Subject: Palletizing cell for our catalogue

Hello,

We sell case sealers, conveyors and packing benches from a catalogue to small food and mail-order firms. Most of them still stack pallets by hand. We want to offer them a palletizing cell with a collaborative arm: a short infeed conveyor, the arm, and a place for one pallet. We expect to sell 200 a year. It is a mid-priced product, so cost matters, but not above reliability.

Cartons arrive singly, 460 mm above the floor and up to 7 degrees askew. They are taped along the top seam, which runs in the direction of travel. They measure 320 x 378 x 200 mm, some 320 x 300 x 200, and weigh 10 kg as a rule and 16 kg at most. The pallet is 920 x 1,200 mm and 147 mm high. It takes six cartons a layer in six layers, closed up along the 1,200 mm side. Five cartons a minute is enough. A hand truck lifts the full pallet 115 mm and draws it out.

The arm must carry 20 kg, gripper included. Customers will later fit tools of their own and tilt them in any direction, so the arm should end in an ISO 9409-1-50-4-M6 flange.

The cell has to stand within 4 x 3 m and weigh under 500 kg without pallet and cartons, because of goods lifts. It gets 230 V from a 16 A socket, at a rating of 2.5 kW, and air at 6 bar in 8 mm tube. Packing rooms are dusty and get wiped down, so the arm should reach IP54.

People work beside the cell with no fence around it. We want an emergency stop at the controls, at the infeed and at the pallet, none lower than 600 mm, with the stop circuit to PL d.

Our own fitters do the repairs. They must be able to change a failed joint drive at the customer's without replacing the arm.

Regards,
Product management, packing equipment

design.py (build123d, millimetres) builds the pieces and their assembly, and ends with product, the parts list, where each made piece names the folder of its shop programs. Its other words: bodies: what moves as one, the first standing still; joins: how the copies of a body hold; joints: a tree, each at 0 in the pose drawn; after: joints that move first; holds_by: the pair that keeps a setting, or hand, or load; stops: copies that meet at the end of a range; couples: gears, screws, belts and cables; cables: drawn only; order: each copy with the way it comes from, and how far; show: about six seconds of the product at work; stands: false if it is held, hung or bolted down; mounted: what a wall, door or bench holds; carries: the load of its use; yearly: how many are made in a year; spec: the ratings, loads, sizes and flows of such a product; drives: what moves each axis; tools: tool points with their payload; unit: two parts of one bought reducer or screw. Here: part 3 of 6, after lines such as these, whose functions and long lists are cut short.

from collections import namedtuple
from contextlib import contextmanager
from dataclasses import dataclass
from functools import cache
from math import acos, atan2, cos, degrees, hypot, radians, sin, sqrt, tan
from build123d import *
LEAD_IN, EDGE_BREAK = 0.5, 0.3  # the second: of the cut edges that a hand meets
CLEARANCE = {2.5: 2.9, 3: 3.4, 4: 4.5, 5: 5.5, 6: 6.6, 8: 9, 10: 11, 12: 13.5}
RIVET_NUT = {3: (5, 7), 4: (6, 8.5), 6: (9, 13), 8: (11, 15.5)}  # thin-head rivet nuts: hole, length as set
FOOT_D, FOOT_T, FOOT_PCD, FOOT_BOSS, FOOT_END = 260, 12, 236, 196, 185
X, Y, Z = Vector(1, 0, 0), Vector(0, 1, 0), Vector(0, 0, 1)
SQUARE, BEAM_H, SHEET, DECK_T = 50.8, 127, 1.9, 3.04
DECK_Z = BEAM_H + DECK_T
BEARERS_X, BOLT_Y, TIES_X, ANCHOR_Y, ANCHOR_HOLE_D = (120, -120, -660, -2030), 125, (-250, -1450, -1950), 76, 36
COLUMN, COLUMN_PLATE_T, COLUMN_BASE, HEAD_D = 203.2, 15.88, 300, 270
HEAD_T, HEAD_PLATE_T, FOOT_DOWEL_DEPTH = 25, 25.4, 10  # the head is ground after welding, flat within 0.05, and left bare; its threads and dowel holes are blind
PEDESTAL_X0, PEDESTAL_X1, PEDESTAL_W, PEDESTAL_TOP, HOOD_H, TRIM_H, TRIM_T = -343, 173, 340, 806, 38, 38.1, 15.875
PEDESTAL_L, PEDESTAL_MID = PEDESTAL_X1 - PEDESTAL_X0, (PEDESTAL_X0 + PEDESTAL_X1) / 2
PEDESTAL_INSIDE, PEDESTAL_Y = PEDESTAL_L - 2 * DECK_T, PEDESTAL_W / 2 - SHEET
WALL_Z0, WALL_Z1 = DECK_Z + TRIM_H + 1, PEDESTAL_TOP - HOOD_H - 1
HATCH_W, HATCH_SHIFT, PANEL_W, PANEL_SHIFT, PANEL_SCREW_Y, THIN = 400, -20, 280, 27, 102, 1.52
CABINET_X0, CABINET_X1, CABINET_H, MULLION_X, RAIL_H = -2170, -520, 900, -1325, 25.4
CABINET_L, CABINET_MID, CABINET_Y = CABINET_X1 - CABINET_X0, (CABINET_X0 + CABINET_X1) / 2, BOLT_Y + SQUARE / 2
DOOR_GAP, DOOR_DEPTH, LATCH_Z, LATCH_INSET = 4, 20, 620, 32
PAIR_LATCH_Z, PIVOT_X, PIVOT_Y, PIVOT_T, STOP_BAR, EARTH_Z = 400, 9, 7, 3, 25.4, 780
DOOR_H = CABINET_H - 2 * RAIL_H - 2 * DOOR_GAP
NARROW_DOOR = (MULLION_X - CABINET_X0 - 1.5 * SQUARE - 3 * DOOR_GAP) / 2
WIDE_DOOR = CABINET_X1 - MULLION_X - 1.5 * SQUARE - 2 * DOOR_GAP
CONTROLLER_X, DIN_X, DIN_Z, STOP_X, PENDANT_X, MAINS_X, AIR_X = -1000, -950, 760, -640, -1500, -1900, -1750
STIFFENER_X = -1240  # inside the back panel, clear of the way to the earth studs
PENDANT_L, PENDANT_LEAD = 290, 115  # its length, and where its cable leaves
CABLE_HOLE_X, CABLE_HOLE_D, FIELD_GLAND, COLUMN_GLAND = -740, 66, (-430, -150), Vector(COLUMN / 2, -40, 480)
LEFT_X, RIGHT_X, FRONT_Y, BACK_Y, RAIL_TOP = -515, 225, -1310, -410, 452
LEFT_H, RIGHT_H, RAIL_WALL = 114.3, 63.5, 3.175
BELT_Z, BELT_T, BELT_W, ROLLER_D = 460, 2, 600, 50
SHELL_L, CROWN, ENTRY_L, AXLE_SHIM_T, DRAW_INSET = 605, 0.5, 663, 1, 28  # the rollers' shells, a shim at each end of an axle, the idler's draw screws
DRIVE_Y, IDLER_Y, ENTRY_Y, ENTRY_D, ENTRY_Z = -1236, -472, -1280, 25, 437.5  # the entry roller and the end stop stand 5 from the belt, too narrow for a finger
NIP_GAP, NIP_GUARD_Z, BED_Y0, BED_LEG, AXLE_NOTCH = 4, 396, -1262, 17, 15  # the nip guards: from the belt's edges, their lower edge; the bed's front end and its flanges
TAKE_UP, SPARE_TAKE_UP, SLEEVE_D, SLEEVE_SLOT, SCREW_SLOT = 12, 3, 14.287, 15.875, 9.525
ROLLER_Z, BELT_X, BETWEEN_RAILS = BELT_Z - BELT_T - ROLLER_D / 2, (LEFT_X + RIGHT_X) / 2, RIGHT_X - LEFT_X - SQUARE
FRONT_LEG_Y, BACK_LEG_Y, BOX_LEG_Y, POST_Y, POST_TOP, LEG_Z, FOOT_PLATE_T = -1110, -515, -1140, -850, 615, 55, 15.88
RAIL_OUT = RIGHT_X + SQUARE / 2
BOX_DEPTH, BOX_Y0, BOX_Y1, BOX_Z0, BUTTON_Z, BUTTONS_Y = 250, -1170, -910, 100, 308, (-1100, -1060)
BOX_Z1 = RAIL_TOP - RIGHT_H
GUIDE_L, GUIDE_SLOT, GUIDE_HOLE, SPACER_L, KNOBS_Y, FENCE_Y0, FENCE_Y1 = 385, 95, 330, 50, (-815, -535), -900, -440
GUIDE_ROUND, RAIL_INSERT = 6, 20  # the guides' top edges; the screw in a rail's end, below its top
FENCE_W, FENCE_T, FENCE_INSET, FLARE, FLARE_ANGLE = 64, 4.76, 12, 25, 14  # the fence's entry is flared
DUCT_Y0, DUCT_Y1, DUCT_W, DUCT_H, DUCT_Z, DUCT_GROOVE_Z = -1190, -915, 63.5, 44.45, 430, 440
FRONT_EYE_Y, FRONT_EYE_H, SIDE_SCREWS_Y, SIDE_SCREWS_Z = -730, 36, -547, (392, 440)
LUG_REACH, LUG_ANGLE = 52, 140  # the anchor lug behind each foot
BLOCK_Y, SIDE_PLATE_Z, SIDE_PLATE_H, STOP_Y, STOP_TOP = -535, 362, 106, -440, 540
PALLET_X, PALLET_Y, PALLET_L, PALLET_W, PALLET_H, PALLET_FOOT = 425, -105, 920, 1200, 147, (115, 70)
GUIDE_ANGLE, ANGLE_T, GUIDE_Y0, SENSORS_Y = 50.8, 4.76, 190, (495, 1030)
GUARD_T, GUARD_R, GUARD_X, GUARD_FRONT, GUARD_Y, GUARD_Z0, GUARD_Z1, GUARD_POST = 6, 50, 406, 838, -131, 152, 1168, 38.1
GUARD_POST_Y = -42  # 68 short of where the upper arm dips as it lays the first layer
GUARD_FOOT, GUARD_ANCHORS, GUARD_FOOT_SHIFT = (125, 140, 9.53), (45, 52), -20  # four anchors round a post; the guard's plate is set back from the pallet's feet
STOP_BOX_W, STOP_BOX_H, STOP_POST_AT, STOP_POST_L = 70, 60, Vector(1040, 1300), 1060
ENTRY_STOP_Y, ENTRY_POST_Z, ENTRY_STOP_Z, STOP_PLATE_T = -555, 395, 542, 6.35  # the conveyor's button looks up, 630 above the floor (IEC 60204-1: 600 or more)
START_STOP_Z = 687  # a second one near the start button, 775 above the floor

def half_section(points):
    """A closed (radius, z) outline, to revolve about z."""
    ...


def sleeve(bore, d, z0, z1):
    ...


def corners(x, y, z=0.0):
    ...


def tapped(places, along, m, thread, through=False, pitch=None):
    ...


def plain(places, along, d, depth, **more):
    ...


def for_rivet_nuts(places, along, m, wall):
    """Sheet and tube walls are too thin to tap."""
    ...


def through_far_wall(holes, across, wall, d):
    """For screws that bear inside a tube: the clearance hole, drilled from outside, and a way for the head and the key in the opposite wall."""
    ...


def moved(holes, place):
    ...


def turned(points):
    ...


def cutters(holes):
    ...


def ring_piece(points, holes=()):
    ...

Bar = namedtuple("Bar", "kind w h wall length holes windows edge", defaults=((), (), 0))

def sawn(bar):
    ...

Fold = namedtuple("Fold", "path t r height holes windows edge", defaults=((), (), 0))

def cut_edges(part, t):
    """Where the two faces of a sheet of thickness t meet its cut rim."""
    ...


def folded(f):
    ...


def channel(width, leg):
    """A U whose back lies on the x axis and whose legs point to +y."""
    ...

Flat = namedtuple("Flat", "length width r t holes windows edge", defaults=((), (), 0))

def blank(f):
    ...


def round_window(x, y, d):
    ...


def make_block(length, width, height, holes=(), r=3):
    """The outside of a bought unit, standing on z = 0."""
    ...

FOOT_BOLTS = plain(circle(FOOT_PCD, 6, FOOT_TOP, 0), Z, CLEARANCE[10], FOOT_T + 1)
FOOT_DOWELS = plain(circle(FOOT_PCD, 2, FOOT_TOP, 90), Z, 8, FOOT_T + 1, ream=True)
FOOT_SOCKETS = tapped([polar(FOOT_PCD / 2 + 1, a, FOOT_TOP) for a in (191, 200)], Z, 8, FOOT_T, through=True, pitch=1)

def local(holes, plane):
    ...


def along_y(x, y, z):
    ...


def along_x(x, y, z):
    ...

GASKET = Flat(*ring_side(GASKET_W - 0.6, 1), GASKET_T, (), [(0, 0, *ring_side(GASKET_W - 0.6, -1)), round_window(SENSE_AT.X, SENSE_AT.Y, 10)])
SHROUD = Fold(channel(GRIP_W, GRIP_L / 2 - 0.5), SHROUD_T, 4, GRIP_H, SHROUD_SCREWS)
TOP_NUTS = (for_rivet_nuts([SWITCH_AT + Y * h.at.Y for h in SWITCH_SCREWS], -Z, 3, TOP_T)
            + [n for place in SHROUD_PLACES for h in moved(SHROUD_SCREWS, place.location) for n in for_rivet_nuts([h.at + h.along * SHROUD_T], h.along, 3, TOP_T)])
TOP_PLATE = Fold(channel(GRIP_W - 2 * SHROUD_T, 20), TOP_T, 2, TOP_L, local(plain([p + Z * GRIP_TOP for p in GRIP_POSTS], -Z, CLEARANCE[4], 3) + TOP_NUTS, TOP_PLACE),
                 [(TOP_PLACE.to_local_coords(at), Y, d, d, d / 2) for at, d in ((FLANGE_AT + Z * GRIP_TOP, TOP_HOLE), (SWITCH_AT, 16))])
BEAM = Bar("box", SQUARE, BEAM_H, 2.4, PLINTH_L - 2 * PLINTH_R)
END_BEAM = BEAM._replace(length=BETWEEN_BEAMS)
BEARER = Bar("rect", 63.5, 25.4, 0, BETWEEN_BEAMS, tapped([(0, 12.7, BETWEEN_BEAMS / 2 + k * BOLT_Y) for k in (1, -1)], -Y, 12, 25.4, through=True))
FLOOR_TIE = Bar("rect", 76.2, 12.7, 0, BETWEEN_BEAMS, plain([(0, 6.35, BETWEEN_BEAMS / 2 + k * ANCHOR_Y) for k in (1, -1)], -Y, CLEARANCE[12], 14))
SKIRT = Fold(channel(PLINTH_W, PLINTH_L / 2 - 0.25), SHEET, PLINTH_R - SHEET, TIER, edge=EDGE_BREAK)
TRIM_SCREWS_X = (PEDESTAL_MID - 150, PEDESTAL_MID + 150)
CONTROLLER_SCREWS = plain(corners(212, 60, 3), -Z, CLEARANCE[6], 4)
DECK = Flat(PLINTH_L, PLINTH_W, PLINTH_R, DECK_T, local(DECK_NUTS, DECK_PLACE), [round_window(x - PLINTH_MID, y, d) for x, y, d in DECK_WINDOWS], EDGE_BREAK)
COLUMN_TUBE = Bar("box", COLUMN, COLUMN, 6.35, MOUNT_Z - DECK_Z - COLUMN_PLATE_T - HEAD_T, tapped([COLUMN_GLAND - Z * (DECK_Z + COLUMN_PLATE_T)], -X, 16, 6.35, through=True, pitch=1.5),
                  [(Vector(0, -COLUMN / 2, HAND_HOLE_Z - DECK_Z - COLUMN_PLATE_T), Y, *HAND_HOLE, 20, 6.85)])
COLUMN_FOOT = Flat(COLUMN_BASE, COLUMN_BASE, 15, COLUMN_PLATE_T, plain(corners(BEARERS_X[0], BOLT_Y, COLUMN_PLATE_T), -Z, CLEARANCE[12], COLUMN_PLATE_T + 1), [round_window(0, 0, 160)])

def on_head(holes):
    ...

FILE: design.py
COLUMN_HEAD = Flat(HEAD_D, HEAD_D, HEAD_D / 2, HEAD_T,
                   tapped(on_head(FOOT_BOLTS), -Z, 10, 15.5) + plain(on_head(FOOT_DOWELS), -Z, 8, FOOT_DOWEL_DEPTH + 1, ream=True)
                   + plain(on_head(FOOT_SOCKETS), -Z, 7, HEAD_T + 1), [round_window(0, 0, FOOT_BOSS + 3)], EDGE_BREAK)


# ================================================================ pedestal
HOOD_R, WALL_H = 28, WALL_Z1 - WALL_Z0
HOOD = Fold(channel(PEDESTAL_W, HOOD_H), SHEET, HOOD_R, PEDESTAL_L, (), [(Vector(0, 0, -PEDESTAL_X0), Y, HEAD_D + 4, HEAD_D + 4, HEAD_D / 2 + 2)], EDGE_BREAK)
TRIM = Bar("rect", TRIM_T, TRIM_H, 0, PEDESTAL_INSIDE, plain([(0, TRIM_H / 2, PEDESTAL_INSIDE / 2 + x - PEDESTAL_MID) for x in TRIM_SCREWS_X], -Y, CLEARANCE[6], TRIM_H + 1))
PANEL_SCREWS_Z = (40, WALL_H - 40)
HATCH = Flat(HATCH_W, WALL_H - 2, 4, THIN, plain(corners(HATCH_W / 2 - 12, WALL_H / 2 - 16, THIN), -Z, CLEARANCE[4], 2), edge=EDGE_BREAK)
WALL = Fold(channel(PEDESTAL_INSIDE, 85), SHEET, 2, WALL_H,
            [h for k in (1, -1) for h in for_rivet_nuts([(k * PEDESTAL_INSIDE / 2, PEDESTAL_Y - PANEL_SCREW_Y, z) for z in PANEL_SCREWS_Z], -k * X, 4, SHEET)]
            + for_rivet_nuts([(HATCH_SHIFT + h.at.X, 0, WALL_H / 2 + h.at.Y) for h in HATCH.holes], Y, 4, SHEET),
            [(Vector(HATCH_SHIFT, 0, WALL_H / 2), Y, HATCH_W - 50, WALL_H - 70, 10)])
SIDE_PANEL = Flat(PANEL_W, WALL_H - 4, 4, THIN, plain([(k * PANEL_SCREW_Y - PANEL_SHIFT, z - WALL_H / 2, THIN) for k in (1, -1) for z in PANEL_SCREWS_Z], -Z, CLEARANCE[4], 2), edge=EDGE_BREAK)


def make_pedestal_end():
    height = PEDESTAL_TOP - SHEET - DECK_Z
    with BuildPart() as p:
        with BuildSketch() as s:
            Rectangle(2 * PEDESTAL_Y, height, align=(Align.CENTER, Align.MIN))
            fillet(s.vertices().group_by(Axis.Y)[-1], HOOD_R)
            with Locations((0, height / 2)):
                RectangleRounded(170, height - 160, 20, mode=Mode.SUBTRACT)
            with Locations([(k * PANEL_SCREW_Y, WALL_Z0 - DECK_Z + z) for k in (1, -1) for z in PANEL_SCREWS_Z]):
                Circle(2.5, mode=Mode.SUBTRACT)
        extrude(amount=DECK_T)
        chamfer(cut_edges(p.part, DECK_T), EDGE_BREAK)
    return p.part

# ================================================================ rear cabinet
# The back is screwed all round, and down a stiffener between the DIN rail and the pendant's holder
BACK_SCREWS_Z, BACK_RAILS_Z = (60, 255, CABINET_H / 2, CABINET_H - 255, CABINET_H - 60), (RAIL_H / 2, CABINET_H - RAIL_H / 2)
BACK_SCREWS_X = [CABINET_MID + 200 * k for k in range(-3, 4)]
FRONT_POST = Bar("box", SQUARE, SQUARE, 2.1, CABINET_H)
REAR_POST = FRONT_POST._replace(holes=for_rivet_nuts([(0, SQUARE / 2, z) for z in BACK_SCREWS_Z], -Y, 4, FRONT_POST.wall))
MULLION = FRONT_POST._replace(length=CABINET_H - 2 * RAIL_H)
DOOR_STOP = MULLION._replace(w=STOP_BAR, h=STOP_BAR)
TOP_RAIL = Bar("box", SQUARE, RAIL_H, 2.1, CABINET_L - 2 * SQUARE)
SILL_SCREWS = plain([(0, TOP_RAIL.wall - RAIL_H / 2, x - CABINET_X0 - SQUARE) for x in BEARERS_X[2:]], -Y, CLEARANCE[12], 3)
SILL = TOP_RAIL._replace(holes=through_far_wall(SILL_SCREWS, RAIL_H, TOP_RAIL.wall, 20))
RAIL_NUTS = for_rivet_nuts([(SQUARE / 2, 0, x - CABINET_X0 - SQUARE) for x in BACK_SCREWS_X], -X, 4, TOP_RAIL.wall)
REAR_SILL, REAR_RAIL = SILL._replace(holes=SILL.holes + RAIL_NUTS), TOP_RAIL._replace(holes=RAIL_NUTS)
STIFFENER = DOOR_STOP._replace(holes=for_rivet_nuts([(0, STOP_BAR / 2, z - RAIL_H) for z in BACK_SCREWS_Z[1:-1]], -Y, 4, DOOR_STOP.wall))
STIFFENER_PLACE = Pos(STIFFENER_X, CABINET_Y - STOP_BAR / 2, DECK_Z + RAIL_H)
CABINET_TIE = TOP_RAIL._replace(length=2 * BOLT_Y - SQUARE)
ROOF = Flat(CABINET_L, 2 * CABINET_Y, 3, THIN, edge=EDGE_BREAK)
CABINET_SIDE = Flat(CABINET_TIE.length, MULLION.length, 1, THIN)
BACK_PLACE = Plane((CABINET_MID, CABINET_Y, DECK_Z + CABINET_H / 2), x_dir=-X, z_dir=Y)
BACK_OUT = CABINET_Y + THIN
BACK_SCREWS = plain([(x, BACK_OUT, DECK_Z + z) for xs, zs in (((CABINET_X0 + SQUARE / 2, CABINET_X1 - SQUARE / 2), BACK_SCREWS_Z), (BACK_SCREWS_X, BACK_RAILS_Z), ([STIFFENER_X], BACK_SCREWS_Z[1:-1]))
                     for x in xs for z in zs], -Y, 5, 3)
DIN_L, STOP_Z, GLAND_Z, HOLDER_Z = 460, 930, 230, 720
SENSOR_GLANDS_X, STOP_GLAND_X = (PENDANT_X + 60, PENDANT_X + 110), PENDANT_X + 230
GLANDS_X = (MAINS_X, PENDANT_X, *SENSOR_GLANDS_X, STOP_GLAND_X)
DIN_SCREWS_X, HOLDER_SCREWS_X = (DIN_X - DIN_L / 2 + 12, DIN_X + DIN_L / 2 - 12), (PENDANT_X - 80, PENDANT_X + 80)
DIN_SCREWS = plain([(x, BACK_OUT, DIN_Z) for x in DIN_SCREWS_X], -Y, CLEARANCE[4], 3)
HOLDER_NUTS = for_rivet_nuts([(x, BACK_OUT, HOLDER_Z + 60) for x in HOLDER_SCREWS_X], -Y, 4, THIN)
BACK = Flat(CABINET_L, CABINET_H - 2, 3, THIN, local(BACK_SCREWS + DIN_SCREWS + HOLDER_NUTS, BACK_PLACE),
            [round_window(CABINET_MID - x, z - DECK_Z - CABINET_H / 2, d) for x, z, d in ((STOP_X, STOP_Z, 22.3), *((x, GLAND_Z, 16.3) for x in (*GLANDS_X, AIR_X)))], EDGE_BREAK)
DOOR_Z, PAIR_X, CAM_DEPTH = DECK_Z + RAIL_H + DOOR_GAP, CABINET_X0 + SQUARE + NARROW_DOOR + 1.5 * DOOR_GAP, DOOR_DEPTH + STOP_BAR + 0.1
# x: the door's middle; side: that of its hinge; bar: the stop that it shuts against and that its cam grips.
Door = namedtuple("Door", "name piece x width side latch_z bar")
DOORS = [Door("left door", "Left door", PAIR_X - (NARROW_DOOR + DOOR_GAP) / 2, NARROW_DOOR, -1, PAIR_LATCH_Z, 1),
         Door("middle door", "Middle door", PAIR_X + (NARROW_DOOR + DOOR_GAP) / 2, NARROW_DOOR, 1, PAIR_LATCH_Z, 1),
         Door("wide door", "Wide door", MULLION_X + SQUARE / 2 + DOOR_GAP + WIDE_DOOR / 2, WIDE_DOOR, -1, LATCH_Z, 2)]
POST_R = 1.5 * FRONT_POST.wall
POST_CORNER = Vector(PIVOT_X + DOOR_GAP + POST_R, PIVOT_Y - POST_R)
SWING = round(degrees(atan2(POST_CORNER.X, POST_CORNER.Y) + acos((PIVOT_Y + POST_R) / POST_CORNER.length)), 1)  # until a door's face meets its post


def pivot(door):
    return Vector(door.x + door.side * (door.width / 2 - PIVOT_X), PIVOT_Y - CABINET_Y, DOOR_Z)


def latch_place(door):
    """z out of the door, x along the shut cam."""
    return Plane((door.x - door.side * (door.width / 2 - LATCH_INSET), -CABINET_Y, door.latch_z), x_dir=-door.side * X, z_dir=-Y)


def earth_place(x, y, z, way):
    """An earth stud on an upright face; its lug hangs down."""
    return Plane((x, y, z), x_dir=-Z, z_dir=way)


def door_studs(door):
    """On the door, and on the post that it hangs on."""
    x = pivot(door).X
    return earth_place(x - 70 * door.side, THIN - CABINET_Y, EARTH_Z, Y), earth_place(x + door.side * (PIVOT_X + DOOR_GAP), 36 - CABINET_Y, EARTH_Z, -door.side * X)


DECK_STUD, BACK_STUD, FRAME_STUD = Plane((MULLION_X, -20, DECK_Z)), earth_place(DIN_X - 320, CABINET_Y, EARTH_Z, -Y), earth_place(MULLION_X, SQUARE - CABINET_Y, EARTH_Z + 170, Y)
CONTROLLER_H, CONTROLLER_EARTH = 320, Vector(-90, 40)
CONTROLLER_STUD = Plane(CONTROLLER_EARTH + (CONTROLLER_X, 0, DECK_Z + CONTROLLER_H), x_dir=-X, z_dir=Z)
PLUG_PLACE, LUG_END = along_y(MAINS_X, 420, 24), Vector(23, 0, 4)


def door_fold(door):
    return Fold(channel(door.width, DOOR_DEPTH), THIN, 1.6, DOOR_H, (), [(latch_place(door).origin - Vector(door.x, -CABINET_Y, DOOR_Z), Y, 16.3, 16.3, 8.15)], EDGE_BREAK)


def make_hinge_pin():
    """The half of a pivot hinge that lies on the frame"""
    with BuildPart() as p:
        with Locations((0, -3.5, 0)):
            Box(16, 36, PIVOT_T, align=(Align.CENTER, Align.MIN, Align.MIN))
        revolve(half_section([(0, 0), (3, 0), (3, 22, 0.6), (0, 22)]), Axis.Z)
    return p.part


def make_hinge_block():
    """The half in the door's corner"""
    with BuildPart() as p:
        with Locations((0, 0, PIVOT_T + 0.05)):
            Box(10, 2 * (PIVOT_Y - THIN), 24, align=(Align.CENTER, Align.CENTER, Align.MIN))
            Cylinder(3.05, 60, mode=Mode.SUBTRACT)
    return p.part


def make_latch():
    with BuildPart() as p:
        with BuildSketch():
            RectangleRounded(26, 48, 6)
        extrude(amount=14)
        Cylinder(8, 14, align=(Align.CENTER, Align.CENTER, Align.MAX))
        revolve(half_section([(0, -15), (5.1, -15), (5.1, 6), (7.1, 6), (7.1, 15), (0, 15)]), Axis.Z, mode=Mode.SUBTRACT)
    return p.part


def make_latch_spindle():
    """A key turns its square head; a square at the far end carries the cam."""
    with BuildPart() as p:
        revolve(half_section([(0, 8), (7, 8), (7, 6.05), (5, 6.05), (5, -14.05), (6, -14.05), (6, -CAM_DEPTH), (0, -CAM_DEPTH)]), Axis.Z)
        for z, height in ((8, 5.5), (-CAM_DEPTH - 2.8, 2.8)):
            with Locations((0, 0, z)):
                Box(7, 7, height, align=(Align.CENTER, Align.CENTER, Align.MIN))
        add(cutters(CAM_THREAD), mode=Mode.SUBTRACT)
    return p.part


CAM_THREAD = tapped([(0, 0, -CAM_DEPTH - 2.8)], Z, 5, 10)


def make_latch_cam():
    with BuildPart() as p:
        with BuildSketch():
            with Locations((LATCH_INSET / 2 - 3.5, 0)):
                RectangleRounded(LATCH_INSET + 7, 14, 5)
            Rectangle(7.1, 7.1, mode=Mode.SUBTRACT)
        extrude(amount=3)
    return p.part


def make_earth_stud():
    """M6 x 16, on z = 0, with a flange that carries the whole lug"""
    return turned([(0, 0), (7, 0), (7, 2), (3, 2), (3, 16, 0.6), (0, 16)])


def make_ring_lug():
    with BuildPart() as p:
        with BuildSketch():
            Circle(6)
            Rectangle(18, 5, align=(Align.MIN, Align.CENTER))
            Circle(3.2, mode=Mode.SUBTRACT)
        extrude(amount=1)
        with Locations((13, 0, 0)):
            Box(10, 5, 4, align=(Align.MIN, Align.CENTER, Align.MIN))
    return p.part


def make_mains_plug():
    """IEC 60309, 16 A, along z"""
    return turned([(0, 0), (10, 0, 2), (10, 22), (24, 45), (24, 88), (21.5, 88), (21.5, 124), (19, 124), (19, 90), (0, 90)])


DECK_WAYS = [(0, 14, 14), (0, -10, 8), (18, 0, 7), (-16, 2.3, 4), (-16, -2.3, 4)]  # place and diameter of the lines in the cable hole


def deck_plug_profile(d):
    """Fills a hole in the deck, whose top is z = 0; its barb is left off"""
    r = d / 2
    return [(0, 2), (r + 2, 2), (r + 2, 0), (r, 0), (r, -DECK_T - 2, LEAD_IN), (0, -DECK_T - 2)]


def make_deck_bush():
    """Closes the cable hole round its lines; its split and the lips that grip the lines are left off"""
    return ring_piece(deck_plug_profile(CABLE_HOLE_D), [h for x, y, d in DECK_WAYS for h in plain([(x, y, 2)], -Z, d + 0.2, DECK_T + 5)])


def make_deck_plug():
    return turned(deck_plug_profile(ANCHOR_HOLE_D))


def make_button(head, height):
    """For a 22 mm panel hole: head above z = 0, thread and contact block below."""
    return turned([(0, height), (head / 2, height, 2.5), (head / 2, 0), (11, 0), (11, -16), (9.5, -16), (9.5, -48), (0, -48)])


STOP_BOX_SCREWS = plain([(0, k * (STOP_BOX_W / 2 - 8), STOP_BOX_H) for k in (1, -1)], -Z, CLEARANCE[4], STOP_BOX_H + 1, cbore=(7.6, STOP_BOX_H - 21.5))
STOP_TERMINALS = Vector(0, -9.5, STOP_BOX_H - 22)  # where the lead meets the button's contact block


def make_stop_box():
    """Holds one 22 mm button, whose lead comes in at one side; its lid and its gland are left off"""
    with BuildPart() as p:
        add(make_block(STOP_BOX_W, STOP_BOX_W, STOP_BOX_H, STOP_BOX_SCREWS + plain([STOP_TERMINALS], -Y, 5.2, STOP_BOX_W / 2), 8))
        with Locations((0, 0, STOP_BOX_H)):
            Cylinder(11, 52, align=(Align.CENTER, Align.CENTER, Align.MAX), mode=Mode.SUBTRACT)
    return p.part


def nuts_under(holes, frame, wall):
    """Rivet nuts for the M4 screws of a unit that stands on a frame."""
    return moved(for_rivet_nuts([(h.at.X, h.at.Y, 0) for h in holes], -Z, 4, wall), frame.location)


def make_controller():
    """Its case has an earth stud on top."""
    with BuildPart() as p:
        add(make_block(400, 160, CONTROLLER_H))
        with Locations(CONTROLLER_EARTH + Z * CONTROLLER_H):
            add(make_earth_stud())
        add(make_block(444, 150, 3, CONTROLLER_SCREWS))
    return p.part


DIN_HOLES = plain([(x - DIN_X, 0, 1) for x in DIN_SCREWS_X], -Z, CLEARANCE[4], 2)


def make_din_rail():
    """TS 35 x 7.5 to EN 60715."""
    with BuildPart() as p:
        with BuildSketch(Plane.YZ):
            half = [(13.5, 0), (13.5, 6.5), (17.5, 6.5), (17.5, 7.5), (12.5, 7.5), (12.5, 1)]
            Polygon(*half, *[(-y, z) for y, z in half[::-1]], align=None)
        extrude(amount=DIN_L / 2, both=True)
        add(cutters(DIN_HOLES), mode=Mode.SUBTRACT)
    return p.part


def make_din_unit(width, depth):
    """A unit that clips on the rail."""
    with BuildPart() as p:
        with BuildSketch(Plane.YZ):
            with Locations((0, 4)):
                Rectangle(90, depth, align=(Align.CENTER, Align.MIN))
            with Locations((0, 7)):
                Rectangle(35, 1, mode=Mode.SUBTRACT)
            with Locations((0, 5)):
                Rectangle(31, 3, mode=Mode.SUBTRACT)
        extrude(amount=width / 2, both=True)
    return p.part


DIN_UNITS = [("Earth terminal", -200, 16, 45), ("Main breaker", -170, 36, 68), ("Field supply", -100, 55, 110), ("PLC", 0, 110, 75), ("Safety relay", 85, 23, 110), ("Contactor", 125, 45, 85), ("Contactor", 175, 45, 85)]
HOLDER_HOLES = plain([(x - PENDANT_X, 2, 60) for x in HOLDER_SCREWS_X], -Y, CLEARANCE[4], 3)


def make_pendant_holder():
    """A tray with a cheek at each end; the pendant's cable drops into the slot."""
    length, low = PENDANT_L + 10, (Align.CENTER, Align.MIN, Align.MIN)
    with BuildPart() as p:
        with BuildSketch(Plane.YZ):
            Polygon((0, 0), (56, 0), (56, 45), (2, 45), (2, 80), (0, 80), align=None)
        extrude(amount=length / 2, both=True)
        with Locations((0, 2, 2)):
            Box(length - 4, 52, 50, align=low, mode=Mode.SUBTRACT)
        with Locations((PENDANT_LEAD, 22, 0)):
            Box(12, 40, 50, align=low, mode=Mode.SUBTRACT)
        add(cutters(HOLDER_HOLES), mode=Mode.SUBTRACT)
    return p.part


def make_pendant():
    with BuildPart() as p:
        add(make_block(PENDANT_L, 200, 44, r=22))
        with Locations((-18, 0, 44)):
            Box(215, 135, 2, mode=Mode.SUBTRACT)
        with Locations((118, 72, 50)):
            Cylinder(15, 14)
    return p.part


# ================================================================ conveyor; its holes are given where they lie in the cell
ROLLERS = [(DRIVE_Y, ROLLER_Z), (IDLER_Y, ROLLER_Z), (ENTRY_Y, ENTRY_Z)]
AXLE_SLEEVE = Bar("tube", SLEEVE_D, SLEEVE_D, 2.4, SQUARE - RAIL_WALL)  # carries an axle screw's load across the hollow rail


def axle_screws(x, side):
    return plain([(x + side * SQUARE / 2, y, z) for y, z in ROLLERS], -side * X, CLEARANCE[8], SQUARE + 1)


def axle_holes(x, side):
    """Of the two rollers that stay put: for the sleeve in the outer wall, for the screw in the inner one."""
    return [g for h in axle_screws(x, side)[::2] for g in (h._replace(d=15, depth=RAIL_WALL + 3), h)]


def take_up(x, side, place):
    """The idler's slots. The belt is laced with the idler slack; two draw screws then stretch it 0.5 % and track it."""
    return [(place.to_local_coords(Vector(x + k * SQUARE / 2, IDLER_Y + (SPARE_TAKE_UP - TAKE_UP) / 2, ROLLER_Z)), k * X, TAKE_UP + SPARE_TAKE_UP + width, width, width / 2, RAIL_WALL + 0.5)
            for k, width in ((side, SLEEVE_SLOT), (-side, SCREW_SLOT))]


def rail_nuts(x, ys):
    return for_rivet_nuts([(x, y, RAIL_TOP) for y in ys], -Z, 8, RAIL_WALL)


GUIDE_YS, DUCT_SCREWS_Y, LEAD_Z, LEAD_YS = (FRONT_Y + GUIDE_SLOT + 25, FRONT_Y + GUIDE_HOLE), (DUCT_Y0 + 80, DUCT_Y1 - 90), DUCT_Z - 8, (DUCT_Y0 + 35, DUCT_Y1 - 45)
LEFT_PLACE, RIGHT_PLACE = along_y(LEFT_X, FRONT_Y, RAIL_TOP - LEFT_H / 2), along_y(RIGHT_X, FRONT_Y, RAIL_TOP - RIGHT_H / 2)
ENTRY_STOP = Plane((LEFT_X - (SQUARE + GUARD_POST) / 2, ENTRY_STOP_Y, ENTRY_STOP_Z), x_dir=-Y, z_dir=Z)
START_STOP = Plane((RAIL_OUT + SQUARE / 2, POST_Y - (SQUARE + GUARD_POST) / 2, START_STOP_Z), x_dir=Y, z_dir=Z)  # on the post leg, above the Photo eye
ENTRY_POST = Bar("box", GUARD_POST, GUARD_POST, 2.4, ENTRY_STOP_Z - STOP_PLATE_T - ENTRY_POST_Z, edge=EDGE_BREAK)
STOP_PLATE = Flat(STOP_BOX_W, STOP_BOX_W, 8, STOP_PLATE_T, tapped([(h.at.X, h.at.Y, STOP_PLATE_T) for h in STOP_BOX_SCREWS], -Z, 4, STOP_PLATE_T, through=True))
FRONT_EYE = Plane((RIGHT_X, FRONT_EYE_Y, RAIL_TOP))
FRONT_EYE_SCREWS = plain([(0, k * 22, FRONT_EYE_H) for k in (1, -1)], -Z, CLEARANCE[4], FRONT_EYE_H + 1, cbore=(7.6, FRONT_EYE_H - 21.5))
LEFT_RAIL = Bar("box", SQUARE, LEFT_H, RAIL_WALL, BACK_Y - FRONT_Y,
                local(axle_holes(LEFT_X, -1) + rail_nuts(LEFT_X, GUIDE_YS), LEFT_PLACE), take_up(LEFT_X, -1, LEFT_PLACE))
DUCT_NUTS = for_rivet_nuts([(RAIL_OUT, y, DUCT_Z) for y in DUCT_SCREWS_Y], -X, 6, RAIL_WALL)
RIGHT_RAIL = Bar("box", SQUARE, RIGHT_H, RAIL_WALL, BACK_Y - FRONT_Y,
                 local(axle_holes(RIGHT_X, 1) + rail_nuts(RIGHT_X, GUIDE_YS + KNOBS_Y) + DUCT_NUTS + nuts_under(FRONT_EYE_SCREWS, FRONT_EYE, RAIL_WALL)
                       + plain([(RAIL_OUT, LEAD_YS[0], LEAD_Z)], -X, 16, SQUARE + 1) + plain([(RAIL_OUT, LEAD_YS[1], LEAD_Z)], -X, 16, RAIL_WALL + 1)
                       + plain([(RIGHT_X, LEAD_YS[1], BOX_Z1)], Z, 16, RAIL_WALL + 1), RIGHT_PLACE), take_up(RIGHT_X, 1, RIGHT_PLACE))
DUCT_PLACE = along_y(RAIL_OUT + DUCT_W / 2, DUCT_Y0, DUCT_Z)
DUCT_SCREWS = plain([(RAIL_OUT + 3.175, y, DUCT_Z) for y in DUCT_SCREWS_Y], -X, CLEARANCE[6], 4)
DUCT = Bar("box", DUCT_W, DUCT_H, 3.175, DUCT_Y1 - DUCT_Y0, local(through_far_wall(DUCT_SCREWS, DUCT_W, 3.175, 11) + plain([(RAIL_OUT, y, LEAD_Z) for y in LEAD_YS], X, 20, 4.2), DUCT_PLACE),
           [(DUCT_PLACE.to_local_coords(Vector(RAIL_OUT + DUCT_W, (DUCT_Y0 + DUCT_Y1) / 2, DUCT_GROOVE_Z)), X, DUCT_Y1 - DUCT_Y0 - 10, 6.35, 3.175, 1.2)], EDGE_BREAK)
LEFT_LEG = Bar("box", SQUARE, SQUARE, 3.175, RAIL_TOP - LEFT_H - LEG_Z)
REAR_LEG = LEFT_LEG._replace(length=BOX_Z1 - LEG_Z)
EYE_Z, EYE_SCREWS = 465, plain([(0, k * 35, 26) for k in (1, -1)], -Z, CLEARANCE[4], 27, cbore=(7.6, 4.5))
POST_LEG = LEFT_LEG._replace(length=POST_TOP - LEG_Z, holes=for_rivet_nuts([(0, -SQUARE / 2, EYE_Z + h.at.Y - LEG_Z) for h in EYE_SCREWS], Y, 4, LEFT_LEG.wall))
BOX_LEG_X = RIGHT_X - 10
BOX_LEG = Bar("round", 38.1, 38.1, 0, BOX_Z1 - LEG_Z + FOOT_PLATE_T, tapped([(0, 0, 0)], Z, 16, 48))
FOOT_PLATE = Flat(SQUARE, SQUARE, 4, FOOT_PLATE_T, tapped([(0, 0, 0)], Z, 16, FOOT_PLATE_T, through=True))
SIDE_BLOCK_PLACE, SIDE_PLATE_PLACE = Plane((RAIL_OUT + SQUARE / 2, BLOCK_Y, RAIL_TOP - 76)), along_x(RAIL_OUT + SQUARE, POST_Y - SQUARE / 2, SIDE_PLATE_Z)
SIDE_SCREWS = plain([(RAIL_OUT + SQUARE + DECK_T, SIDE_SCREWS_Y, z) for z in SIDE_SCREWS_Z], -X, CLEARANCE[4], DECK_T + 1)
SIDE_BLOCK = LEFT_LEG._replace(length=RAIL_TOP - SIDE_BLOCK_PLACE.origin.Z, holes=local(for_rivet_nuts([h.at - X * DECK_T for h in SIDE_SCREWS], -X, 4, LEFT_LEG.wall), SIDE_BLOCK_PLACE))
BOX_X0, CROSS_Z = RAIL_OUT - BOX_DEPTH, RAIL_TOP - LEFT_H - SQUARE / 2 - 5
REAR_CROSS = LEFT_LEG._replace(length=BETWEEN_RAILS)
FRONT_CROSS = LEFT_LEG._replace(length=BOX_X0 - LEFT_X - SQUARE / 2)
LEFT_BRACE = Bar("box", 25.4, 31.75, 2.1, BACK_LEG_Y - FRONT_LEG_Y - SQUARE)
RIGHT_BRACE = LEFT_BRACE._replace(length=BACK_LEG_Y - POST_Y - SQUARE)
# The bed is notched for the two rollers. Its margins run on beside them as filler strips, and a nip guard hangs under each: no gap beside the belt is wider than 4 (EN 619).
BED_PLACE, BELT_WAY = Plane((BELT_X, BED_Y0, BELT_Z - BELT_T), x_dir=X, z_dir=Y), BELT_W + 2 * NIP_GAP
BED_NOTCHES = [(BED_Y0, DRIVE_Y + ROLLER_D / 2 + 8), (STOP_Y, IDLER_Y - ROLLER_D / 2 - 8 - TAKE_UP)]  # from an end to the edge that carries the belt
BED = Fold(channel(BETWEEN_RAILS, BED_LEG), DECK_T, 3.2, STOP_Y - BED_Y0, (), [(Vector(0, 0, end - BED_Y0), Y, BELT_WAY, 2 * abs(edge - end), 2) for end, edge in BED_NOTCHES], EDGE_BREAK)
AXLE_L, END_STOP_PLACE = BETWEEN_RAILS - 2 * AXLE_SHIM_T, Plane((RIGHT_X - SQUARE / 2, STOP_Y + 22, 400), x_dir=-Y, z_dir=-X)
# They are not tightened down: each holds 150 N of the belt's tension, and is turned until the belt runs true.
DRAW_SCREWS = plain([(BELT_X + k * (AXLE_L / 2 - DRAW_INSET), STOP_Y + DECK_T, ROLLER_Z) for k in (1, -1)], -Y, 5.8, DECK_T + 1)  # ISO 273 coarse, as they lie far apart
END_STOP = Fold([(22, 0), (22, STOP_TOP - 400), (0, STOP_TOP - 400)], DECK_T, 3.2, BETWEEN_RAILS, local(DRAW_SCREWS, END_STOP_PLACE))
BOX_W, BOX_H = BOX_Y1 - BOX_Y0, BOX_Z1 - BOX_Z0
BOX_PLACE, BOX_MIDDLE = Plane((BOX_X0, BOX_Y0, BOX_Z0)), Vector(BOX_X0 + BOX_DEPTH / 2, BOX_Y0 + BOX_W / 2)
CARD_H = 22
CARD_PLACE, CARD_SCREWS = along_x(BOX_X0 + SHEET, -1020, 220), plain([(k * 52, 0, CARD_H) for k in (1, -1)], -Z, CLEARANCE[4], CARD_H + 1)
BOX_GLAND, BOX_STOP_GLAND = Vector(90, BOX_Y1, 150), Vector(BOX_X0, -1060, 300)
LID_PLACE = along_x(RAIL_OUT, -1028, 237)
BOX_DOOR = Flat(228, 258, 4, THIN, plain(corners(105, 120, THIN), -Z, CLEARANCE[4], 2), [round_window(y - LID_PLACE.origin.Y, BUTTON_Z - LID_PLACE.origin.Z, 22.3) for y in BUTTONS_Y], EDGE_BREAK)
BOX_BACK = Fold([(BOX_DEPTH, BOX_W), (0, BOX_W), (0, SHEET)], SHEET, 2, BOX_H, local(for_rivet_nuts([h.at - X * CARD_H for h in moved(CARD_SCREWS, CARD_PLACE.location)], -X, 4, SHEET), BOX_PLACE),
                [(BOX_PLACE.to_local_coords(at), way, 16.3, 16.3, 8.15) for at, way in ((BOX_GLAND, -Y), (BOX_STOP_GLAND, X))], EDGE_BREAK)
BOX_FACE = Fold([(0, 0), (BOX_DEPTH, 0), (BOX_DEPTH, BOX_W - SHEET)], SHEET, 2, BOX_H, local(for_rivet_nuts([h.at - X * THIN for h in moved(BOX_DOOR.holes, LID_PLACE.location)], -X, 4, SHEET), BOX_PLACE),
                [(BOX_PLACE.to_local_coords(LID_PLACE.origin), -X, 192, 222, 8)], EDGE_BREAK)
BOX_FLOOR = Flat(BOX_DEPTH - 2 * SHEET, BOX_W - 2 * SHEET, 2, SHEET, (), [round_window(BOX_LEG_X - BOX_MIDDLE.X, BOX_LEG_Y - BOX_MIDDLE.Y, BOX_LEG.w + 0.4)])
BOX_TOP = BOX_FLOOR._replace(windows=[*BOX_FLOOR.windows, round_window(RIGHT_X - BOX_MIDDLE.X, LEAD_YS[1] - BOX_MIDDLE.Y, 16.5)])
SPACER_PROFILE = [(4.5, 0), (12.5, 0, 0.5), (12.5, SPACER_L, 0.5), (4.5, SPACER_L)]
GUIDE_SEAT, SLOT_TRAVEL = 10, 16
GUIDE_SLOTS = ((14.287, GUIDE_SEAT), (SCREW_SLOT, SQUARE))  # width and depth: for the screw's head, for its shank


def make_side_guide():
    """Lies along y on z = 0. It swings about the far screw."""
    with BuildPart() as p:
        Box(SQUARE, GUIDE_L, SQUARE, align=(Align.CENTER, Align.MIN, Align.MIN))
        fillet(p.edges().filter_by(Axis.Y).group_by(Axis.Z)[-1], GUIDE_ROUND)
        chamfer(p.faces().filter_by(Plane.XZ).edges(), EDGE_BREAK)
        for width, depth in GUIDE_SLOTS:
            with BuildSketch(Plane.XY.offset(SQUARE)):
                with Locations((0, GUIDE_YS[0] - FRONT_Y)):
                    SlotCenterToCenter(SLOT_TRAVEL, width)
            extrude(amount=-depth, mode=Mode.SUBTRACT)
        add(cutters(GUIDE_SCREW), mode=Mode.SUBTRACT)
    return p.part


GUIDE_SCREW = plain([(0, GUIDE_HOLE, SQUARE)], -Z, CLEARANCE[8], SQUARE + 1, cbore=(14, GUIDE_SEAT))


def make_guide_fence():
    """Lies along y about its middle. Wherever the slots set it, its flare begins behind the side guide's face, so that no carton meets its end."""
    x, y = FENCE_W / 2, (FENCE_Y1 - FENCE_Y0) / 2
    with BuildPart() as p:
        with BuildSketch() as s:
            Polygon((FLARE - x, -y), (x, -y), (x, y), (-x, y), (-x, FLARE / tan(radians(FLARE_ANGLE)) - y), align=None)
            fillet(s.vertices(), 4)
            with Locations([(0, knob - FENCE_Y0 - y) for knob in KNOBS_Y]):
                RectangleRounded(40, 9, 4.4, mode=Mode.SUBTRACT)
        extrude(amount=FENCE_T)
        chamfer(cut_edges(p.part, FENCE_T), EDGE_BREAK)
    return p.part


def make_nip_guard():
    """Shuts one side of the belt's loop, in which lie both in-running nips. Drawn with x along the conveyor and y up; the axles come into its notches from below"""
    with BuildPart() as p:
        with BuildSketch() as s:
            with Locations((BED_Y0, NIP_GUARD_Z)):
                Rectangle(STOP_Y - BED_Y0, BELT_Z - BELT_T - DECK_T - NIP_GUARD_Z, align=Align.MIN)
            for y, travel in ((DRIVE_Y, 0), (IDLER_Y + (SPARE_TAKE_UP - TAKE_UP) / 2, TAKE_UP + SPARE_TAKE_UP)):
                with Locations((y, ROLLER_Z + AXLE_NOTCH / 2)):
                    RectangleRounded(AXLE_NOTCH + travel, ROLLER_D + AXLE_NOTCH, 7, align=(Align.CENTER, Align.MAX), mode=Mode.SUBTRACT)
            fillet(s.vertices().group_by(Axis.Y)[0], 3)
        extrude(amount=SHEET)
        chamfer(cut_edges(p.part, SHEET), EDGE_BREAK)
    return p.part


def make_side_plate():
    """Drawn with x along the conveyor from the post's near side, and y up from its lower edge."""
    length, top = BLOCK_Y - POST_Y + SQUARE + 6, POST_TOP - SIDE_PLATE_Z
    with BuildPart() as p:
        with BuildSketch() as s:
            Polygon((0, 0), (length, 0), (length, SIDE_PLATE_H), (SQUARE, SIDE_PLATE_H), (SQUARE, top), (0, top), align=None)
            fillet(s.vertices(), 2)
        extrude(amount=DECK_T)
        chamfer(cut_edges(p.part, DECK_T), EDGE_BREAK)
        add(cutters(local(SIDE_SCREWS, SIDE_PLATE_PLACE)), mode=Mode.SUBTRACT)
    return p.part


def make_roller(d, axle, length, crown=0):
    """The shell, along z about its middle, with the bearing housings in its ends. A crown that falls off over the outer thirds keeps the belt on track."""
    z, bore, inside = length / 2, axle / 2 + 0.05, d / 2 - crown - 1.5
    middle = [(d / 2, -z / 3), (d / 2, z / 3)] if crown else []
    return turned([(bore, -z), (d / 2 - crown, -z, 1), *middle, (d / 2 - crown, z, 1), (bore, z), (bore, z - 14), (inside, z - 14), (inside, 14 - z), (bore, 14 - z)])


AXLE_THREADS = [h for k in (1, -1) for h in tapped([(0, 0, k * AXLE_L / 2)], -k * Z, 8, 18)]
DRAW_THREADS = tapped([(7, 0, h.at.X - BELT_X) for h in DRAW_SCREWS], -X, 5, 14, through=True)


def make_axle(axle, core, shell, holes=()):
    z, inner = AXLE_L / 2, shell / 2 - 14.1
    return ring_piece([(0, -z), (axle / 2, -z), (axle / 2, -inner), (core / 2, -inner), (core / 2, inner), (axle / 2, inner), (axle / 2, z), (0, z)], [*AXLE_THREADS, *holes])


def make_axle_shim():
    """Picked to fill what the welded frame leaves beside an axle."""
    return turned(sleeve(8.1, 14, 0, AXLE_SHIM_T))


def make_belt():
    """Its ends are laced round both rollers; the lacing is left off"""
    with BuildPart() as p:
        with BuildSketch():
            SlotCenterToCenter(IDLER_Y - DRIVE_Y, ROLLER_D + 2 * BELT_T)
            SlotCenterToCenter(IDLER_Y - DRIVE_Y, ROLLER_D, mode=Mode.SUBTRACT)
        extrude(amount=BELT_W / 2, both=True)
    return p.part


def make_levelling_foot():
    """The lug, along x, takes a floor anchor."""
    with BuildPart() as p:
        revolve(half_section([(0, 0), (33, 0), (35, 3), (35, 9), (30, 15), (14, 21), (12, 27), (8, 27), (8, 85, 1.5), (0, 85)]), Axis.Z)
        with BuildSketch():
            with Locations((LUG_REACH / 2, 0)):
                SlotCenterToCenter(LUG_REACH, 26)
            with Locations((LUG_REACH, 0)):
                Circle(CLEARANCE[10] / 2, mode=Mode.SUBTRACT)
        extrude(amount=4)
    return p.part


KNOBS = {"Guide knob": (34, 65), "Tall knob": (96, 70), "Fence knob": (14, 120)}  # neck, stud


def make_knob(neck, stud):
    return turned([(0, -stud), (4, -stud, 0.8), (4, 0), (11, 0), (11, neck - 3), (15, neck + 1), (23, neck + 5), (24, neck + 10), (20, neck + 15), (0, neck + 17)])


def make_bush(length):
    return turned([(6.5, -length), (8, -length, LEAD_IN), (8, 0), (9.5, 0), (9.5, 3.5), (6.5, 3.5, LEAD_IN)])


def plug_insert(rail):
    return tapped([(0, rail.h / 2 - RAIL_INSERT, 3)], -Z, 8, 15, through=True)


def make_tube_plug(bar, insert=()):
    """Its ribs are drawn as they lie in the tube"""
    with BuildPart() as p:
        with BuildSketch():
            RectangleRounded(bar.w, bar.h, 1.5 * bar.wall)
        extrude(amount=3)
        with BuildSketch():
            RectangleRounded(bar.w - 2 * bar.wall, bar.h - 2 * bar.wall, 0.5 * bar.wall)
        extrude(amount=-12)
        if insert:
            add(cutters(insert), mode=Mode.SUBTRACT)
    return p.part


# ================================================================ pallet place
def make_carton(length, width, height):
    """The groove is where the flaps meet."""
    with BuildPart() as p:
        Box(length, width, height, align=(Align.CENTER, Align.CENTER, Align.MIN))
        chamfer(p.edges(), 2.5)
        with Locations((0, 0, height)):
            Box(3, width, 4, mode=Mode.SUBTRACT)
    return p.part


MAT_T = 7


def make_pallet():
    foot, foot_h = PALLET_FOOT
    with BuildPart() as p:
        with BuildSketch(Plane.XY.offset(foot_h)):
            RectangleRounded(PALLET_L, PALLET_W, 22)
        extrude(amount=PALLET_H - MAT_T - foot_h)
        with BuildSketch():
            with GridLocations((PALLET_L - foot) / 2 - 9, (PALLET_W - foot) / 2 - 9, 3, 3):
                RectangleRounded(foot, foot, 18)
        extrude(amount=foot_h)
    return p.part


GUIDE_X, GUIDE_END_Y = PALLET_X + 8, PALLET_Y + PALLET_W - 8

LONG_GUIDE_PLACE, END_GUIDE_PLACE = along_y(GUIDE_X, GUIDE_Y0, 0), along_x(GUIDE_X + 5, GUIDE_END_Y, 0)
SENSOR_Z = 30


def guide_anchors(length):
    return plain([(30, ANGLE_T, z) for z in (70, length - 40)], -Y, CLEARANCE[8], ANGLE_T + 1)


LONG_GUIDE = Bar("angle", GUIDE_ANGLE, GUIDE_ANGLE, ANGLE_T, GUIDE_END_Y - GUIDE_Y0,
                 guide_anchors(GUIDE_END_Y - GUIDE_Y0) + tapped([(0, SENSOR_Z, y - GUIDE_Y0) for y in SENSORS_Y], X, 12, ANGLE_T, through=True, pitch=1), edge=EDGE_BREAK)
END_GUIDE = Bar("angle", GUIDE_ANGLE, GUIDE_ANGLE, ANGLE_T, 300, guide_anchors(300), edge=EDGE_BREAK)
GUARD_SCREWS_Z = [GUARD_Z0 + 40 + k * (GUARD_Z1 - GUARD_Z0 - 80) / 3 for k in range(4)]
GUARD_PLATE = Flat(*GUARD_FOOT[:2], 8, GUARD_FOOT[2], plain(corners(*GUARD_ANCHORS), Z, CLEARANCE[10], 11))
GUARD_STAND = Bar("box", GUARD_POST, GUARD_POST, 2.4, GUARD_Z1 - GUARD_PLATE.t - 3, for_rivet_nuts([(GUARD_POST / 2, 0, z - GUARD_PLATE.t) for z in GUARD_SCREWS_Z], -X, 6, 2.4))
GUARD = Fold([(0, GUARD_POST_Y + GUARD_POST / 2 - GUARD_Y), (0, 0), (GUARD_FRONT - GUARD_X, 0)], GUARD_T, GUARD_R, GUARD_Z1 - GUARD_Z0,
             plain([(0, GUARD_POST_Y - GUARD_Y, z - GUARD_Z0) for z in GUARD_SCREWS_Z], X, 11, GUARD_T + 1))
COLLAR_T = 1.5
STOP_POST_PLACE = Plane(STOP_POST_AT + Z * GUARD_PLATE.t)
PALLET_STOP = along_x(*STOP_POST_PLACE.from_local_coords((GUARD_POST / 2, 0, STOP_POST_L - 50)))
STOP_POST = GUARD_STAND._replace(length=STOP_POST_L, holes=local(nuts_under(STOP_BOX_SCREWS, PALLET_STOP, GUARD_STAND.wall), STOP_POST_PLACE))


def make_guard_collar():
    """Its sleeve takes the screw's load and leaves the sheet room to grow; z = 0 is the post's face"""
    return turned([(3.3, 0), (4.5, 0), (4.5, GUARD_T), (9, GUARD_T), (9, GUARD_T + COLLAR_T), (3.3, GUARD_T + COLLAR_T)])


def make_pallet_mat():
    return make_block(PALLET_L - 6, PALLET_W - 6, MAT_T, r=20)


def make_pallet_sensor():
    return turned([(0, 0), (6, 0), (6, -42), (3, -48), (0, -48)])


# ================================================================ pieces that are a length of stock, a flat blank or a folded sheet
def make_plinth_beam():
    return sawn(BEAM)


def make_plinth_end_beam():
    return sawn(END_BEAM)


def make_floor_tie():
    return sawn(FLOOR_TIE)


def make_bearer():
    return sawn(BEARER)


def make_column():
    return sawn(COLUMN_TUBE)


def make_pedestal_trim():
    return sawn(TRIM)


def make_cabinet_front_post():
    return sawn(FRONT_POST)


def make_cabinet_rear_post():
    return sawn(REAR_POST)


def make_cabinet_mullion():
    return sawn(MULLION)


def make_cabinet_sill():
    return sawn(SILL)


def make_cabinet_top_rail():
    return sawn(TOP_RAIL)


def make_cabinet_rear_sill():
    return sawn(REAR_SILL)


def make_cabinet_rear_rail():
    return sawn(REAR_RAIL)


def make_back_stiffener():
    return sawn(STIFFENER)


def make_cabinet_tie():
    return sawn(CABINET_TIE)


def make_left_rail():
    return sawn(LEFT_RAIL)


def make_right_rail():
    return sawn(RIGHT_RAIL)


def make_left_leg():
    return sawn(LEFT_LEG)


def make_rear_leg():
    return sawn(REAR_LEG)


def make_post_leg():
    return sawn(POST_LEG)


def make_box_leg():
    return sawn(BOX_LEG)


def make_front_cross_member():
    return sawn(FRONT_CROSS)


def make_rear_cross_member():
    return sawn(REAR_CROSS)


def make_left_brace():
    return sawn(LEFT_BRACE)


def make_right_brace():
    return sawn(RIGHT_BRACE)


def make_side_block():
    return sawn(SIDE_BLOCK)


def make_guard_post():
    return sawn(GUARD_STAND)


def make_stop_post():
    return sawn(STOP_POST)


def make_entry_stop_post():
    return sawn(ENTRY_POST)


def make_door_stop():
    return sawn(DOOR_STOP)


def make_axle_sleeve():
    return sawn(AXLE_SLEEVE)


def make_pallet_guide():
    return sawn(LONG_GUIDE)


def make_pallet_end_guide():
    return sawn(END_GUIDE)


def make_cable_duct():
    return sawn(DUCT)


def make_plinth_skirt():
    return folded(SKIRT)


def make_pedestal_hood():
    return folded(HOOD)


def make_pedestal_wall():
    return folded(WALL)


def make_left_door():
    return folded(door_fold(DOORS[0]))


def make_middle_door():
    return folded(door_fold(DOORS[1]))


def make_wide_door():
    return folded(door_fold(DOORS[2]))


def make_belt_bed():
    return folded(BED)


def make_end_stop():
    return folded(END_STOP)


def make_control_box_face():
    return folded(BOX_FACE)


def make_control_box_back():
    return folded(BOX_BACK)


def make_gripper_top_plate():
    return folded(TOP_PLATE)


def make_gripper_shroud():
    return folded(SHROUD)


def make_guard():
    return folded(GUARD)


def make_deck():
    return blank(DECK)


def make_column_foot():
    return blank(COLUMN_FOOT)


def make_guard_plate():
    return blank(GUARD_PLATE)


def make_pedestal_hatch():
    return blank(HATCH)


def make_pedestal_panel():
    return blank(SIDE_PANEL)


def make_cabinet_side():
    return blank(CABINET_SIDE)


def make_cabinet_roof():
    return blank(ROOF)


def make_cabinet_back():
    return blank(BACK)


def make_control_box_door():
    return blank(BOX_DOOR)


def make_control_box_floor():
    return blank(BOX_FLOOR)


def make_control_box_top():
    return blank(BOX_TOP)


def make_foot_plate():
    return blank(FOOT_PLATE)


def make_stop_plate():
    return blank(STOP_PLATE)


def make_chamber_gasket():
    return blank(GASKET)


def make_column_head():
    return blank(COLUMN_HEAD)


def make_spacer():
    return turned(SPACER_PROFILE)


# ================================================================ where every copy lies, in the order of assembly
PLACES, BODIES, JOINS, ORDER, SCREWS, MOUNTED = {}, {}, [], [], {}, []
_open = [ORDER]


def place(piece, where, body="cell"):
    """Books one copy of a piece on a body, and gives its name."""
    PLACES.setdefault(piece, []).append(where.location if isinstance(where, Plane) else where)
    name = f"{piece}-{len(PLACES[piece])}"
    BODIES.setdefault(body, []).append(name)
    return name


def put(names, way=None, travel=0, **more):
    _open[-1].append({"put": list(names), **({"from": list(way), "travel": travel} if way else {}), **more})
    return names


def fit(piece, where, body="cell", way=None, travel=0):
    return put([place(piece, where, body)], way, travel)[0]


def fit_all(piece, wheres, body, way, travel):
    return put([place(piece, w, body) for w in wheres], way, travel)


@contextmanager
def aside(group, way=None, travel=0):
    """What is fitted inside is built apart, and then comes in as one."""
    _open.append([])
    yield
    ORDER.append({"group": group, "steps": _open.pop()})
    put(["@" + group], way, travel)


def join(how, one, *others):
    JOINS.extend([one, other, how] for other in others)


def fill(piece, holes, frame, body, travel):
    """A copy in each hole; those that point the same way go in together."""
    ways = {}
    for h in moved(holes, frame.location if isinstance(frame, Plane) else frame):
        sunk = h.cbore[1] if h.cbore else 0
        ways.setdefault(tuple(round(-v, 5) for v in h.along), []).append((place(piece, Plane(h.at + h.along * sunk, z_dir=-h.along), body), sunk))
    return [name for way, some in ways.items() for name in put([name for name, _ in some], way, travel + some[0][1] + 5)]


def screws(kind, m, length, holes, frame=Location(), body="cell", deep=0):
    """deep: how far inside the holes lie."""
    piece = f"{kind} screw M{m:g}x{length}"
    SCREWS[piece] = (kind, m, length)
    fill(piece, holes, frame, body, length + deep)


def rivet_nuts(holder, holes, frame=Location(), body="cell", deep=0):
    for m, (_, length) in RIVET_NUT.items():
        join("crimp", holder, *fill(f"Rivet nut M{m}", [h for h in holes if h.nut == m], frame, body, length + deep))


def fit_lug(stud, body="cell"):
    fit("Ring lug", stud.offset(2), body, stud.z_dir, 20)
    fit("Lock nut M6", stud.offset(3), body, stud.z_dir, 20)


def fit_earth(holder, where, body="cell"):
    join("weld", holder, fit("Earth stud", where, body, where.z_dir, 20))  # welded on before the coat, and masked
    fit_lug(where, body)


def facing(at, way):
    return Plane(at, z_dir=way)


def dowel_seat(hole, grip):
    """The place of a diamond dowel that stands in a hole of a circle about z. Its lands face round the circle, so that it takes torque and leaves the centring to the pilot."""
    return Plane(hole.at - hole.along * grip, x_dir=Z.cross(hole.at), z_dir=hole.along).location


Joint = namedtuple("Joint", "name frame drive housing output sink driven")  # driven: the frame of what is screwed to the output
